**Hand-over after the visit: control card for a mask aligner**

The customer builds and services mask aligners, which print circuit patterns on wafers. They need a plug-in control card that reads the buttons and the limit and vacuum switches, then steps the machine through levelling, aligning, contact, exposure and release. They want 200 a year, spares included.

**The rack is fixed**
- Its guides take Eurocards to IEC 60297: 160 x 100 mm, 1.6 mm thick, with 2.5 mm along each long edge free of parts.
- The neighbouring cards leave 13 mm above the board and 2.5 mm below.
- The backplane socket has 31 sleeves for 1 mm pins, 6.5 mm deep: 16 in a lower row and 15 in an upper. The rows are 5 mm apart. Sleeves are 5 mm apart along a row, staggered by 2.5 mm. The lower row is 2.5 mm above the board's top face. The socket's face sits 2.5 mm ahead of the board's leading edge.
- Each sleeve takes up to 1 N to enter or leave. The rack has no latches.
- Supply is 4.75 to 5.25 V, at most 0.5 A for this card.
- Rack air reaches 60 °C, with no fan.

**What it must do**
- Each motion settles for 0.2 to 0.7 s before the next step.
- If power fails or the card is pulled, every valve goes off. The valve drivers are on another card. Their inputs have 5 V pull-ups and can be strapped to switch on at either level.
- An open interlock shuts the exposure shutter.
- The customer's service bench has soldering irons and meters, but no software staff or programming equipment. They want any failed component replaced within 30 minutes.

**Our side**
We build circuit cards in small batches. Aim for €80 a card, assembled. There is no budget for moulds or dies, and two people share the assembly bench.

The designer's answer:

**What the rack leaves open**

The rack settles the outline: 160 x 100 mm, 1.6 mm thick. My freedom is in the circuit, the layout, and how the plug is held. The mechanical load comes from the socket. At 1 N a sleeve, 31 contacts give 31 N, pushing on insertion and pulling on removal. The heat load depends on the logic I choose.

**Fixed logic or a processor**

A small processor would replace most of the chips and leave the board half empty. But a spare processor is useless until it is programmed, and the customer's bench can't do that. I choose fixed logic: fourteen 14-lead chips and one 16-lead dual timer. A technician can follow each step with a meter and fit a catalogue part.

The same bench decides the package. Surface-mount parts would save area that I don't need, since the rack fixes the board size anyway. Leaded parts in holes suit an ordinary iron.

I take the low-power Schottky family. I estimate 1 W for the card, which is 1 / 5 = 0.2 A. Standard TTL gates draw about 10 mW each against 2 mW, so the same circuit would approach 1 A, twice the allowance.

With 1 W spread over both faces, 2 x 0.16 x 0.10 = 0.032 m², and a cautious 5 W/m²K between neighbouring cards, the mean rise is 1 / (0.032 x 5) = 6 °C. Air at 60 °C then gives about 66 °C, only 4 °C below the parts' 70 °C rating. I plan no heat sinks, but the hottest chip's temperature has to be worked out before that is settled.

**Stepping safely**

A shift register holds the steps, and the timer moves it on once a step's condition has stood for about 0.46 s. Valve outputs are open collectors that pull low to switch on. With the card dead or missing, the drivers' pull-ups hold every line high, and so off. Active-high outputs would do the opposite. A supply supervisor clears the logic below about 4.6 V, just under the lowest permitted supply. An open interlock sets a fault latch that bars the shutter.

**Getting 31 pins to the socket**

The socket wants round pins, so copper fingers on the board's edge are out. I could have a pin carrier moulded, but a €10,000 mould spread over one year's 200 cards adds €50 each, against an €80 target. Milling a carrier and fitting 31 loose pins would fill the bench's time. The socket's own series includes a right-angle plug, so I buy that complete: a glass-filled PBT body with gold-plated brass pins.

Its pins stand out 6 mm, which leaves 0.5 mm at the bottom of the 6.5 mm sleeves. The plug's face therefore meets the socket before the pin tips reach the bottom. The board's edge stays 2.5 mm behind that face.

Each pin turns down into the board, the lower row 6 mm behind the leading edge and the upper row at 8.5 mm. On removal, a collar on each pin bears against the back of the plug's bar. On insertion, a barb inside the bar holds the pin.

**Holding the plug down**

Solder alone could hold it. The lower tails are short and stiff, so I assume that they take everything: 31 / 16 = 1.94 N each, at 2.5 mm above the board. A 1 mm wire has a section modulus of 0.098 mm³, so the stress is 1.94 x 2.5 / 0.098 = 49 MPa. Brass stands that, but every plugging would work the solder joints. I want the plug's two ears fixed to the board as well.

Tubular rivets would do it with two pieces instead of four. But changing the plug would then take a drill and a riveting tool, and the brief lists neither at the customer's bench. I buy M3 x 12 mm cheese-head screws and nuts in nickel-plated brass. An M3 nut is 2.4 mm high, and one 0.5 mm thread beyond it makes 2.9 mm under the board, where I have 2.5 mm, so the nuts sit on top of the ears. The heads take 2 mm underneath, where a 3 mm cap head would not fit, and tracks keep clear of them. The ear, board and nut are 7 + 1.6 + 2.4 = 11 mm thick, which leaves 1 mm of thread beyond. Nuts can work loose, so a drop of varnish locks each nut and head.

The screws sit 85 mm apart, 4 mm behind the leading edge. In shear, each has 5.03 mm² of section, so 31 / (2 x 5.03) = 3.1 MPa. The pins pull on average 4.9 mm above the board, which tips the plug about the board's edge. That puts 31 x 4.9 / 4 = 38 N on the pair, or 19 N each. Both loads are small. The 3.2 mm holes leave 2.4 mm of laminate in front of them.

**Laying out the board**

The board is FR4 with two copper sides, drilled, plated through, etched, solder-coated and routed. Four layers would make routing easier, but the price aim rules them out while two will carry the circuit. No step needs a die.

Chips stand in two rows of seven on a 2.54 mm grid, mostly 17.78 mm apart. That leaves 10.16 mm between the lead rows of neighbouring chips, where resistors and capacitors fit. Between the two rows of chips is a channel about 37 mm wide for tracks, the timer and more small parts.

Lead holes are 0.8 mm for 0.5 mm leads, and the plug's tails get 1.3 mm holes for 1 mm wire. The hole nearest a long edge leaves 4.4 mm of clear board for the guides.

The rack has no latches, so the contacts' friction holds the card. At about 87 g it weighs 0.9 N. Even 0.1 N a contact would hold 3.1 N.

For removal I consider a handle, but it adds parts and work. Instead I keep the rear 9 mm free of components, as a border for finger and thumb. At a friction coefficient of 0.4, pulling 31 N takes a pinch of 31 / (2 x 0.4) = 39 N. That is firm but possible where both faces can be reached. If a neighbour's parts fill the space up to 2.5 mm below the board, a finger won't fit there. The border therefore has a 4 mm hole at mid-width, 5 mm from the rear edge, which tracks avoid. A hook of 2 mm steel wire goes with each delivery. It enters the hole from above, and its tip reaches at most 2 mm below the board. The 3 mm of laminate behind the hole carries 31 / (2 x 3 x 1.6) = 3.2 MPa in shear, which is small.

Capacitors stand upright to save area. The tallest, a flat tantalum, reaches 1.2 + 7.4 = 8.6 mm, below the plug's 10 mm. Leads are clipped to 1.3 mm underneath.

**Order of assembly**

1. Mask the hook's hole and the holes for later parts, then wave-solder the chips, supervisor, carbon resistors and LED.
2. Lower the plug's 31 tails into their holes.
3. Put the two screws in from below and tighten their nuts on the ears. This comes before the tails are soldered, so that the screws' pull doesn't load finished joints.
4. Insert the capacitors, diode and three metal film resistors by hand.
5. Solder these and the tails, clip the leads, wash, varnish the screws' nuts and heads, and test the sequence.

**Check against the brief**

- **Guides:** met. The board is 160 x 100 x 1.6 mm with 4.4 mm clear at the long edges, against 2.5 mm.
- **Height:** met. The plug's screws reach furthest, at 12 - 1.6 = 10.4 mm above and 2 mm below, against 13 and 2.5 mm.
- **Socket:** met on pin size, pattern, height and reach. I claim a fit only to the plug's own series, not to other 31-way sockets.
- **Plugging load:** met by calculation for the screws and tails; the barbs' grip on the pins and the life of the solder joints are to be tested.
- **No latches:** to be tested. Friction should hold the card, but only the sleeves' highest force is given, not their lowest.
- **Pulling the card out:** to be tested in a full rack. Where the neighbouring card leaves no room for a finger, the wire hook has to do the pulling, or that card must come out first.
- **Supply:** 0.2 A estimated against 0.5 A, to be tested over 4.75 to 5.25 V.
- **60 °C air:** to be tested. The 66 °C is a mean, and the hottest chip will be above it.
- **Settling time:** to be tested. The nominal 0.46 s is near the middle of the range and can fall by 57% or rise by 52% before it leaves it. Half the timing resistance would make each step 0.23 s shorter, but the 0.23 s left could fall by only 13% before it reached the lower limit, which is little for the tolerance of the timing parts.
- **Valves off and shutter shut:** to be tested in hardware, with the card pulled and each interlock opened.
- **Repair in 30 minutes:** to be tested. The plug is the slow case, with 31 soldered tails and two screws, and it may miss the limit. The screws need only a screwdriver and pliers, which I take to be at hand beside the soldering irons. Unsoldering the 31 tails still has to be timed before release, and if the job runs over, the way the plug joins the board must change.
- **€80:** not costed. Parts, board and bench time must be priced before the first batch. The bought plug, two copper sides and lack of a handle serve it.
- **200 a year without moulds or dies:** met on tooling, since the plug is bought and the board is drilled and routed. The second, hand-soldered stage is the price in bench time: 31 tails and 58 leads make 89 joints a card. It isn't shown that two people can fit in 200 such cards, so the hours a card need working out.

Two weaknesses remain in the sequence. Rising and aligning have no time limit, so if the chuck sticks there, the operator must press reset. And the watchdog that guards the exposure also limits it to about 6 minutes. Both stay open: the circuit needs a time limit for rising and aligning, and I must ask the customer for their longest exposure, then set the watchdog to suit.

design.py (build123d, millimetres) builds the pieces and their assembly, and ends with product, the parts list, where each made piece names the folder of its shop programs. Its other words: joins: how the copies of a body hold; order: each copy with the way it comes from, and how far; show: about six seconds of the product at work; stands: false if it is held, hung or bolted down; mounted: what a wall, door or bench holds; part_of: the larger machine; yearly: how many are made in a year; spec: the ratings, loads, sizes and flows of such a product.

FILE: design.py
"""Sequence control card of a mask aligner: a two-sided logic board with a 31-pin plug screwed to it."""
from build123d import *


# Board: Eurocard (IEC 60297); x runs from the leading edge
LENGTH, WIDTH = 160, 100
THICK = 1.6
STICK_OUT = 1.3  # leads under the board
LEAD_D, LEAD_HOLE = 0.5, 0.8
PULL_X, PULL_HOLE = LENGTH - 5, 4  # for the wire hook that pulls the card out

# Plug, bought whole: pin count, pitch and fixing span as in DIN 41617. Its face stands ahead of the board and stops the travel
PINS, PIN_PITCH, ROW_PITCH, PIN_D, PIN_FREE = 31, 2.5, 5, 1, 6
FIX_SPAN, PLUG_SPAN = 85, 90.6
BAR_X, BAR_DEPTH, BAR_SPAN, BAR_HEIGHT = -2.5, 6, 78.5, 10
EAR_FRONT, EAR_BACK, EAR_HEIGHT = 1.5, 11, 7  # front and back from the mating face
EAR_WIDTH = (PLUG_SPAN - BAR_SPAN) / 2
LOWER, UPPER = (6, (BAR_HEIGHT - ROW_PITCH) / 2), (8.5, (BAR_HEIGHT + ROW_PITCH) / 2)  # each row's tails in x, and its height over the board
TIP_X = BAR_X - PIN_FREE
BEND_R, PIN_CHAMFER = 1.5, 0.25
COLLAR_D, COLLAR_LENGTH = 1.6, 0.8  # seats on the bar's back; the barb that locks the pin inside is left out
TAIL_HOLE = 1.3
PIN_Y = [((PINS - 1) / 2 - n) * PIN_PITCH for n in range(PINS)]
TAILS = [((UPPER if n % 2 else LOWER)[0], y) for n, y in enumerate(PIN_Y)]

# M3 screws and nuts, bought: heads under the board, nuts on the plug's ears
FIX_X, FIX_HOLE = 4, 3.2
FIXINGS = [(FIX_X, FIX_SPAN / 2), (FIX_X, -FIX_SPAN / 2)]
SCREW_D, SCREW_LENGTH, HEAD_D, HEAD_HEIGHT = 3, 12, 5.5, 2
SLOT_WIDTH, SLOT_DEPTH = 0.8, 0.85
NUT_FLATS, NUT_HEIGHT = 5.5, 2.4
BOARD_Z = HEAD_HEIGHT  # the heads are the card's lowest point

# Components stand on a 0.1 inch grid: (column, row, direction in degrees) of each one's middle
GRID, GRID_X, GRID_Y = 2.54, -13, 0.5
CHIP_STEP, CHIP_ROWS, AXIAL_SPAN = 7, 3, 4  # grid steps
CHIP_BODY, RESISTOR_BODY, DIODE_BODY = (19.2, 6.4), (6.3, 2.5), (4, 1.8)  # long, wide; chips without their index notch
LEAD_BEND, CAP_LENGTH, WAIST = 0.8, 1.6, 0.12
CHIPS = {**{f"U{1 + n}": (17.5 + CHIP_STEP * n, 11, 90) for n in range(7)},
         **{f"U{8 + n}": (14.5 + CHIP_STEP * n, -11, 270) for n in range(4)},
         "U12": (43.5, -12, 270), "U13": (50.5, -12, 270), "U14": (58.5, -12, 270)}
TIMER = {"U15": (58.5, -1.5, 0)}
SUPERVISOR = {"U16": (34, 2, 0)}
RESISTORS = {"R1": (11, 14.5, 90), "R2": (28, 10, 90), "R4": (42, 10, 270), "R5": (49.5, 15.5, 270),
             "R6": (60, 4, 0), "R7": (62, 2, 0), "R8": (60, -5, 0), "R10": (55, -11, 90),
             "R11": (55, -16, 270), "R12": (62.8, -16, 90), "R13": (64, -15, 90), "R14": (47, -11, 270),
             "R15": (40, -11, 90), "R16": (40, -16, 270), "R17": (32, -13, 270), "R18": (11, -14, 270),
             "R20": (23, -2, 270)}  # R20
METAL_FILMS = {"R3": (35, 13, 270), "R9": (54, -8, 270), "R19": (9.5, -7, 270)}
DIODE, LED = {"D1": (58, 3, 0)}, {"D2": (58, 5, 0)}
BEADS = {"C1": (18, 16, 0), "C2": (46, 16, 0), "C3": (15.5, -5, 0), "C4": (34.5, -16, 180), "C5": (63.5, -2.5, 270)}
OVALS = {"C6": (28.5, 14, 90), "C7": (58, 1.5, 180)}
PLATES = {"C8": (25.5, 15.5, 0), "C9": (30, 16, 270), "C10": (25.5, -13.5, 270), "C11": (53.5, -15.5, 270),
          "C12": (62, -6, 180), "C13": (39, -12.5, 270),
          "C21": (24.5, 3, 0), "C22": (24.5, 1, 0), "C24": (34.5, 5, 0), "C25": (45.5, -4, 0)}
PULSE_PLATES = {"C14": (54, -12.5, 270)}
FILTER_PLATES = {"C15": (49, 11.5, 270), "C16": (10, -11.5, 270), "C23": (24.5, 5, 0)}  # C23
LARGE_PLATES = {"C17": (42, 14, 90), "C18": (9.5, -15.5, 90), "C19": (47, -15, 270), "C20": (62.5, -11.5, 270)}

# Capacitor bodies
STAND_OFF = 1.2  # over the board
BEAD_D, BEAD_NECK, BEAD_HEIGHT = 4.2, 3.4, 6
OVAL, SMALL_PLATE, THICK_PLATE, LARGE_PLATE = (5.6, 2.8, 7.4), (3.8, 1.6, 4), (4, 2.4, 4), (7, 1.6, 7)  # wide, thick, high


def on_grid(column, row):
    return GRID_X + GRID * column, GRID_Y + GRID * row


def place(column, row, direction):
    return Location(on_grid(column, row), direction)


def two_leads(steps):
    return [(-steps * GRID / 2, 0), (steps * GRID / 2, 0)]


def dual_in_line(leads):
    row = [((n - (leads / 2 - 1) / 2) * GRID, -CHIP_ROWS * GRID / 2) for n in range(leads // 2)]
    return row + [(-x, -y) for x, y in row]


LEAD_PATTERNS = [(CHIPS, dual_in_line(14)), (TIMER, dual_in_line(16)), (RESISTORS | METAL_FILMS | DIODE, two_leads(AXIAL_SPAN)),
                 (LED | BEADS | OVALS | PLATES | PULSE_PLATES | FILTER_PLATES, two_leads(1)), (LARGE_PLATES, two_leads(2)),
                 (SUPERVISOR, [(n * GRID, 0) for n in (-1, 0, 1)])]


def make_board():
    # The bare laminate with its lead, screw and hook holes; vias are left out
    with BuildPart() as board:
        Box(LENGTH, WIDTH, THICK, align=(Align.MIN, Align.CENTER, Align.MIN))
        with Locations(FIXINGS):
            Hole(FIX_HOLE / 2)
        with Locations((PULL_X, 0)):
            Hole(PULL_HOLE / 2)
        with Locations(TAILS):
            Hole(TAIL_HOLE / 2)
        with Locations([place(*at) * Pos(lead) for parts, leads in LEAD_PATTERNS for at in parts.values() for lead in leads]):
            Hole(LEAD_HOLE / 2)
    return board.part


def make_plug_body():
    """Origin: the middle of the mating face's lower edge."""
    with BuildPart() as body:
        Box(BAR_DEPTH, BAR_SPAN, BAR_HEIGHT, align=(Align.MIN, Align.CENTER, Align.MIN))
        with BuildSketch():
            with Locations((EAR_BACK - EAR_WIDTH / 2, (BAR_SPAN + EAR_WIDTH) / 2)):
                Circle(EAR_WIDTH / 2)
                Rectangle(EAR_BACK - EAR_FRONT - EAR_WIDTH / 2, EAR_WIDTH, align=(Align.MAX, Align.CENTER))
            mirror(about=Plane.XZ)
        extrude(amount=EAR_HEIGHT)
        with Locations([(x - BAR_X, y) for x, y in FIXINGS]):
            Hole(FIX_HOLE / 2)
        with Locations(Plane((0, 0, 0), x_dir=(0, -1, 0), z_dir=(-1, 0, 0))):
            with Locations([(y, LOWER[1]) for y in PIN_Y[::2]] + [(y, UPPER[1]) for y in PIN_Y[1::2]]):
                Hole(PIN_D / 2)
    return body.part


def contact(tail_x, height):
    """Origin: where the tail enters the board."""
    with BuildPart() as wire:
        with BuildLine(Plane.XZ):
            FilletPolyline((0, -THICK - STICK_OUT), (0, height), (TIP_X - tail_x, height), radius=BEND_R)
        with BuildSketch(Plane.XY.offset(-THICK - STICK_OUT)):
            Circle(PIN_D / 2)
        sweep()
        chamfer(wire.faces().filter_by(GeomType.PLANE).edges(), PIN_CHAMFER)
        with BuildSketch(Plane.YZ.offset(BAR_X + BAR_DEPTH - tail_x)):
            with Locations((0, height)):
                Circle(COLLAR_D / 2)
        extrude(amount=COLLAR_LENGTH)
    return wire.part


def make_lower_contact():
    return contact(*LOWER)


def make_upper_contact():
    return contact(*UPPER)


def make_screw():
    """Points up, with a plain thread. Origin: where the head meets the board."""
    standing = (Align.CENTER, Align.CENTER, Align.MIN)
    with BuildPart() as screw:
        Cylinder(SCREW_D / 2, SCREW_LENGTH, align=standing)
        with Locations((0, 0, -HEAD_HEIGHT)):
            Cylinder(HEAD_D / 2, HEAD_HEIGHT, align=standing)
            Box(2 * HEAD_D, SLOT_WIDTH, SLOT_DEPTH, align=standing, mode=Mode.SUBTRACT)
    return screw.part


def make_nut():
    """Plain thread. Origin: the middle of the lower face."""
    with BuildPart() as nut:
        with BuildSketch():
            RegularPolygon(NUT_FLATS / 2, 6, major_radius=False)
            Circle(SCREW_D / 2, mode=Mode.SUBTRACT)
        extrude(amount=NUT_HEIGHT)
    return nut.part


def make_axial(length, diameter, waist=0):
    (left, _), (right, _) = two_leads(AXIAL_SPAN)
    radius, low = diameter / 2, -THICK - STICK_OUT
    with BuildPart() as part:
        with BuildSketch(Plane.XY.offset(radius)) as half:
            Rectangle(length, radius, align=(Align.CENTER, Align.MIN))
            fillet(half.vertices().group_by(Axis.Y)[-1], radius / 2)
            if waist:
                with Locations((0, radius)):
                    Ellipse(length / 2 - CAP_LENGTH, waist, mode=Mode.SUBTRACT)
        revolve(axis=Axis((0, 0, radius), (1, 0, 0)))
        with BuildLine(Plane.XZ):
            FilletPolyline((left, low), (left, radius), (right, radius), (right, low), radius=LEAD_BEND)
        with BuildSketch(Plane((left, 0, low))):
            Circle(LEAD_D / 2)
        sweep()
    return part.part


def radial_leads(steps):
    with BuildPart() as leads:
        with BuildSketch(Plane.XY.offset(-THICK - STICK_OUT)):
            with Locations(two_leads(steps)):
                Circle(LEAD_D / 2)
        extrude(amount=STICK_OUT + THICK + 2 * STAND_OFF)
    return leads.part


def make_bead_capacitor():
    with BuildPart() as bead:
        with BuildSketch(Plane.XZ):
            with BuildLine():
                flank = Polyline((0, STAND_OFF + BEAD_HEIGHT), (0, STAND_OFF), (BEAD_NECK / 2, STAND_OFF),
                                 (BEAD_D / 2, STAND_OFF + BEAD_HEIGHT - BEAD_D / 2))
                RadiusArc(flank @ 1, flank @ 0, -BEAD_D / 2)
            make_face()
        revolve(axis=Axis.Z)
        add(radial_leads(1))
    return bead.part


def make_flat_capacitor(size, steps):
    with BuildPart() as capacitor:
        with Locations((0, 0, STAND_OFF)):
            Box(*size, align=(Align.CENTER, Align.CENTER, Align.MIN))
        fillet(capacitor.edges(), 0.45 * size[1])
        add(radial_leads(steps))
    return capacitor.part


if __name__ == "__main__":
    top = Pos(0, 0, BOARD_Z + THICK)
    lower, upper, bead = make_lower_contact(), make_upper_contact(), make_bead_capacitor()
    screw, nut = make_screw(), make_nut()
    oval, small, thick = (make_flat_capacitor(size, 1) for size in (OVAL, SMALL_PLATE, THICK_PLATE))
    large = make_flat_capacitor(LARGE_PLATE, 2)
    resistor, diode = make_axial(*RESISTOR_BODY, WAIST), make_axial(*DIODE_BODY)
    assembly = Compound(children=[
        Pos(0, 0, BOARD_Z) * make_board(),  # Board-1
        top * Pos(BAR_X, 0) * make_plug_body(),  # Plug body-1
        *[top * Pos(at) * lower for at in TAILS[::2]],  # Lower contact
        *[top * Pos(at) * upper for at in TAILS[1::2]],  # Upper contact
        *[Pos(*at, BOARD_Z) * screw for at in FIXINGS],  # Screw
        *[top * Pos(*at, EAR_HEIGHT) * nut for at in FIXINGS],  # Nut
        *[top * place(*at) * resistor for at in METAL_FILMS.values()],  # Film resistor
        top * place(*DIODE["D1"]) * diode,  # Diode-1
        *[top * place(*at) * bead for at in BEADS.values()],  # Bead capacitor
        *[top * place(*at) * oval for at in OVALS.values()],  # Timing capacitor
        *[top * place(*at) * small for at in PLATES.values()],  # Plate capacitor
        *[top * place(*at) * small for at in PULSE_PLATES.values()],  # Pulse capacitor
        *[top * place(*at) * thick for at in FILTER_PLATES.values()],  # Filter capacitor
        *[top * place(*at) * large for at in LARGE_PLATES.values()],  # Large capacitor
    ])


def copies(name, places):
    return [f"{name}-{n + 1}" for n in range(len(places))]


HAND_FITTED = {"Film resistor": METAL_FILMS, "Diode": DIODE, "Bead capacitor": BEADS, "Timing capacitor": OVALS, "Plate capacitor": PLATES,
               "Pulse capacitor": PULSE_PLATES, "Filter capacitor": FILTER_PLATES, "Large capacitor": LARGE_PLATES}
components = [copy for name, places in HAND_FITTED.items() for copy in copies(name, places)]
lowers, uppers = copies("Lower contact", TAILS[::2]), copies("Upper contact", TAILS[1::2])
screws, nuts = copies("Screw", FIXINGS), copies("Nut", FIXINGS)
PLUG = "right-angle board plug, 31 gold-plated pins in two staggered rows, 2.5 mm pitch, 2 A"

product = {
    "name": "Mask aligner sequence control card",
    "yearly": 200,
    "part_of": "mask aligner",
    "stands": False,
    "mounted": ["Board-1"],  # not bolted: it slides in insulating guides and the socket's friction holds it
    "pieces": {
        "Board": {"folder": "board", "material": "FR4", "finish": "#869672 plastic"},
        "Plug body": {"bought": PLUG, "material": "PBT-GF30", "finish": "#b59d80 plastic"},
        "Lower contact": {"bought": PLUG, "material": "brass C260", "finish": "gold"},
        "Upper contact": {"bought": PLUG, "material": "brass C260", "finish": "gold"},
        "Screw": {"bought": "M3 x 12 slotted cheese-head screw, nickel-plated brass", "material": "brass C260", "finish": "nickel"},
        "Nut": {"bought": "M3 hexagon nut, nickel-plated brass", "material": "brass C260", "finish": "nickel"},
        "Film resistor": {"bought": "metal film resistor 2.2 kohm 0.25 W", "finish": "#b4c8a8 paint", "grams": 0.2},
        "Diode": {"bought": "diode 1N4148, DO-35", "finish": "#7a4028 paint", "grams": 0.1},
        "Bead capacitor": {"bought": "dipped tantalum capacitor 10 uF 16 V", "finish": "#1c8f48 plastic", "grams": 0.3},
        "Timing capacitor": {"bought": "flat radial tantalum capacitor 33 uF 10 V", "finish": "black plastic", "grams": 0.3},
        "Plate capacitor": {"bought": "multilayer ceramic capacitor 100 nF 50 V", "finish": "#d9a01e plastic", "grams": 0.1},
        "Pulse capacitor": {"bought": "ceramic plate capacitor 2.2 nF 50 V", "finish": "#d9a01e plastic", "grams": 0.1},
        "Filter capacitor": {"bought": "multilayer ceramic capacitor 10 uF 16 V", "finish": "#84482a plastic", "grams": 0.1},
        "Large capacitor": {"bought": "multilayer ceramic capacitor 220 nF 63 V, X7R", "finish": "#a2622a plastic", "grams": 0.2},
    },
    # Varnish locks each nut to its screw and each head to the board; the nuts clamp the plug, whose pins are barbed into its body
    "joins": [*[[*pair, "stake"] for screw, nut in zip(screws, nuts)
                for pair in ((screw, "Board-1"), (nut, screw))],
              *[[pin, "Plug body-1", "stake"] for pin in lowers + uppers],
              *[[part, "Board-1", "solder"] for part in lowers + uppers + components]],
    "order": [
        {"put": ["Board-1"]},  # with its chips, carbon resistors and LED soldered in; the other holes are masked from the wave
        {"put": ["Plug body-1", *lowers, *uppers], "from": [0, 0, 1], "travel": 15},
        {"put": screws, "from": [0, 0, -1], "travel": 15},
        {"put": nuts, "from": [0, 0, 1], "travel": 15},
        {"put": components, "from": [0, 0, 1], "travel": 15},
    ],
    "show": [{"light": False, "seconds": 1}, {"light": True, "seconds": 5}],  # the LED lights once mask and lamp are ready
    "spec": {
        "size": [LENGTH - TIP_X, WIDTH, HEAD_HEIGHT + SCREW_LENGTH], "grams": 87, "volts": 5, "watts": 1, "range_c": [0, 70],
        # The plug takes the socket of its own series: 16 + 15 sleeves for 1 mm pins, 6.5 deep, in rows 5 apart,
        # 5 apart along a row and staggered 2.5, with the lower row 2.5 over the board's top face
        "mates": [["Plug body-1", "31-way plug, pins 1 x 6, pitch 2.5 staggered, rows 5 apart", [BAR_X, 0, BOARD_Z + THICK + BAR_HEIGHT / 2], [-1, 0, 0]],
                  ["Board-1", "IEC 60297 card guide 100"]],
        "loads": [{"on": "Plug body-1", "newtons": PINS, "way": [way, 0, 0]} for way in (1, -1)],  # 1 N a contact
    },
}
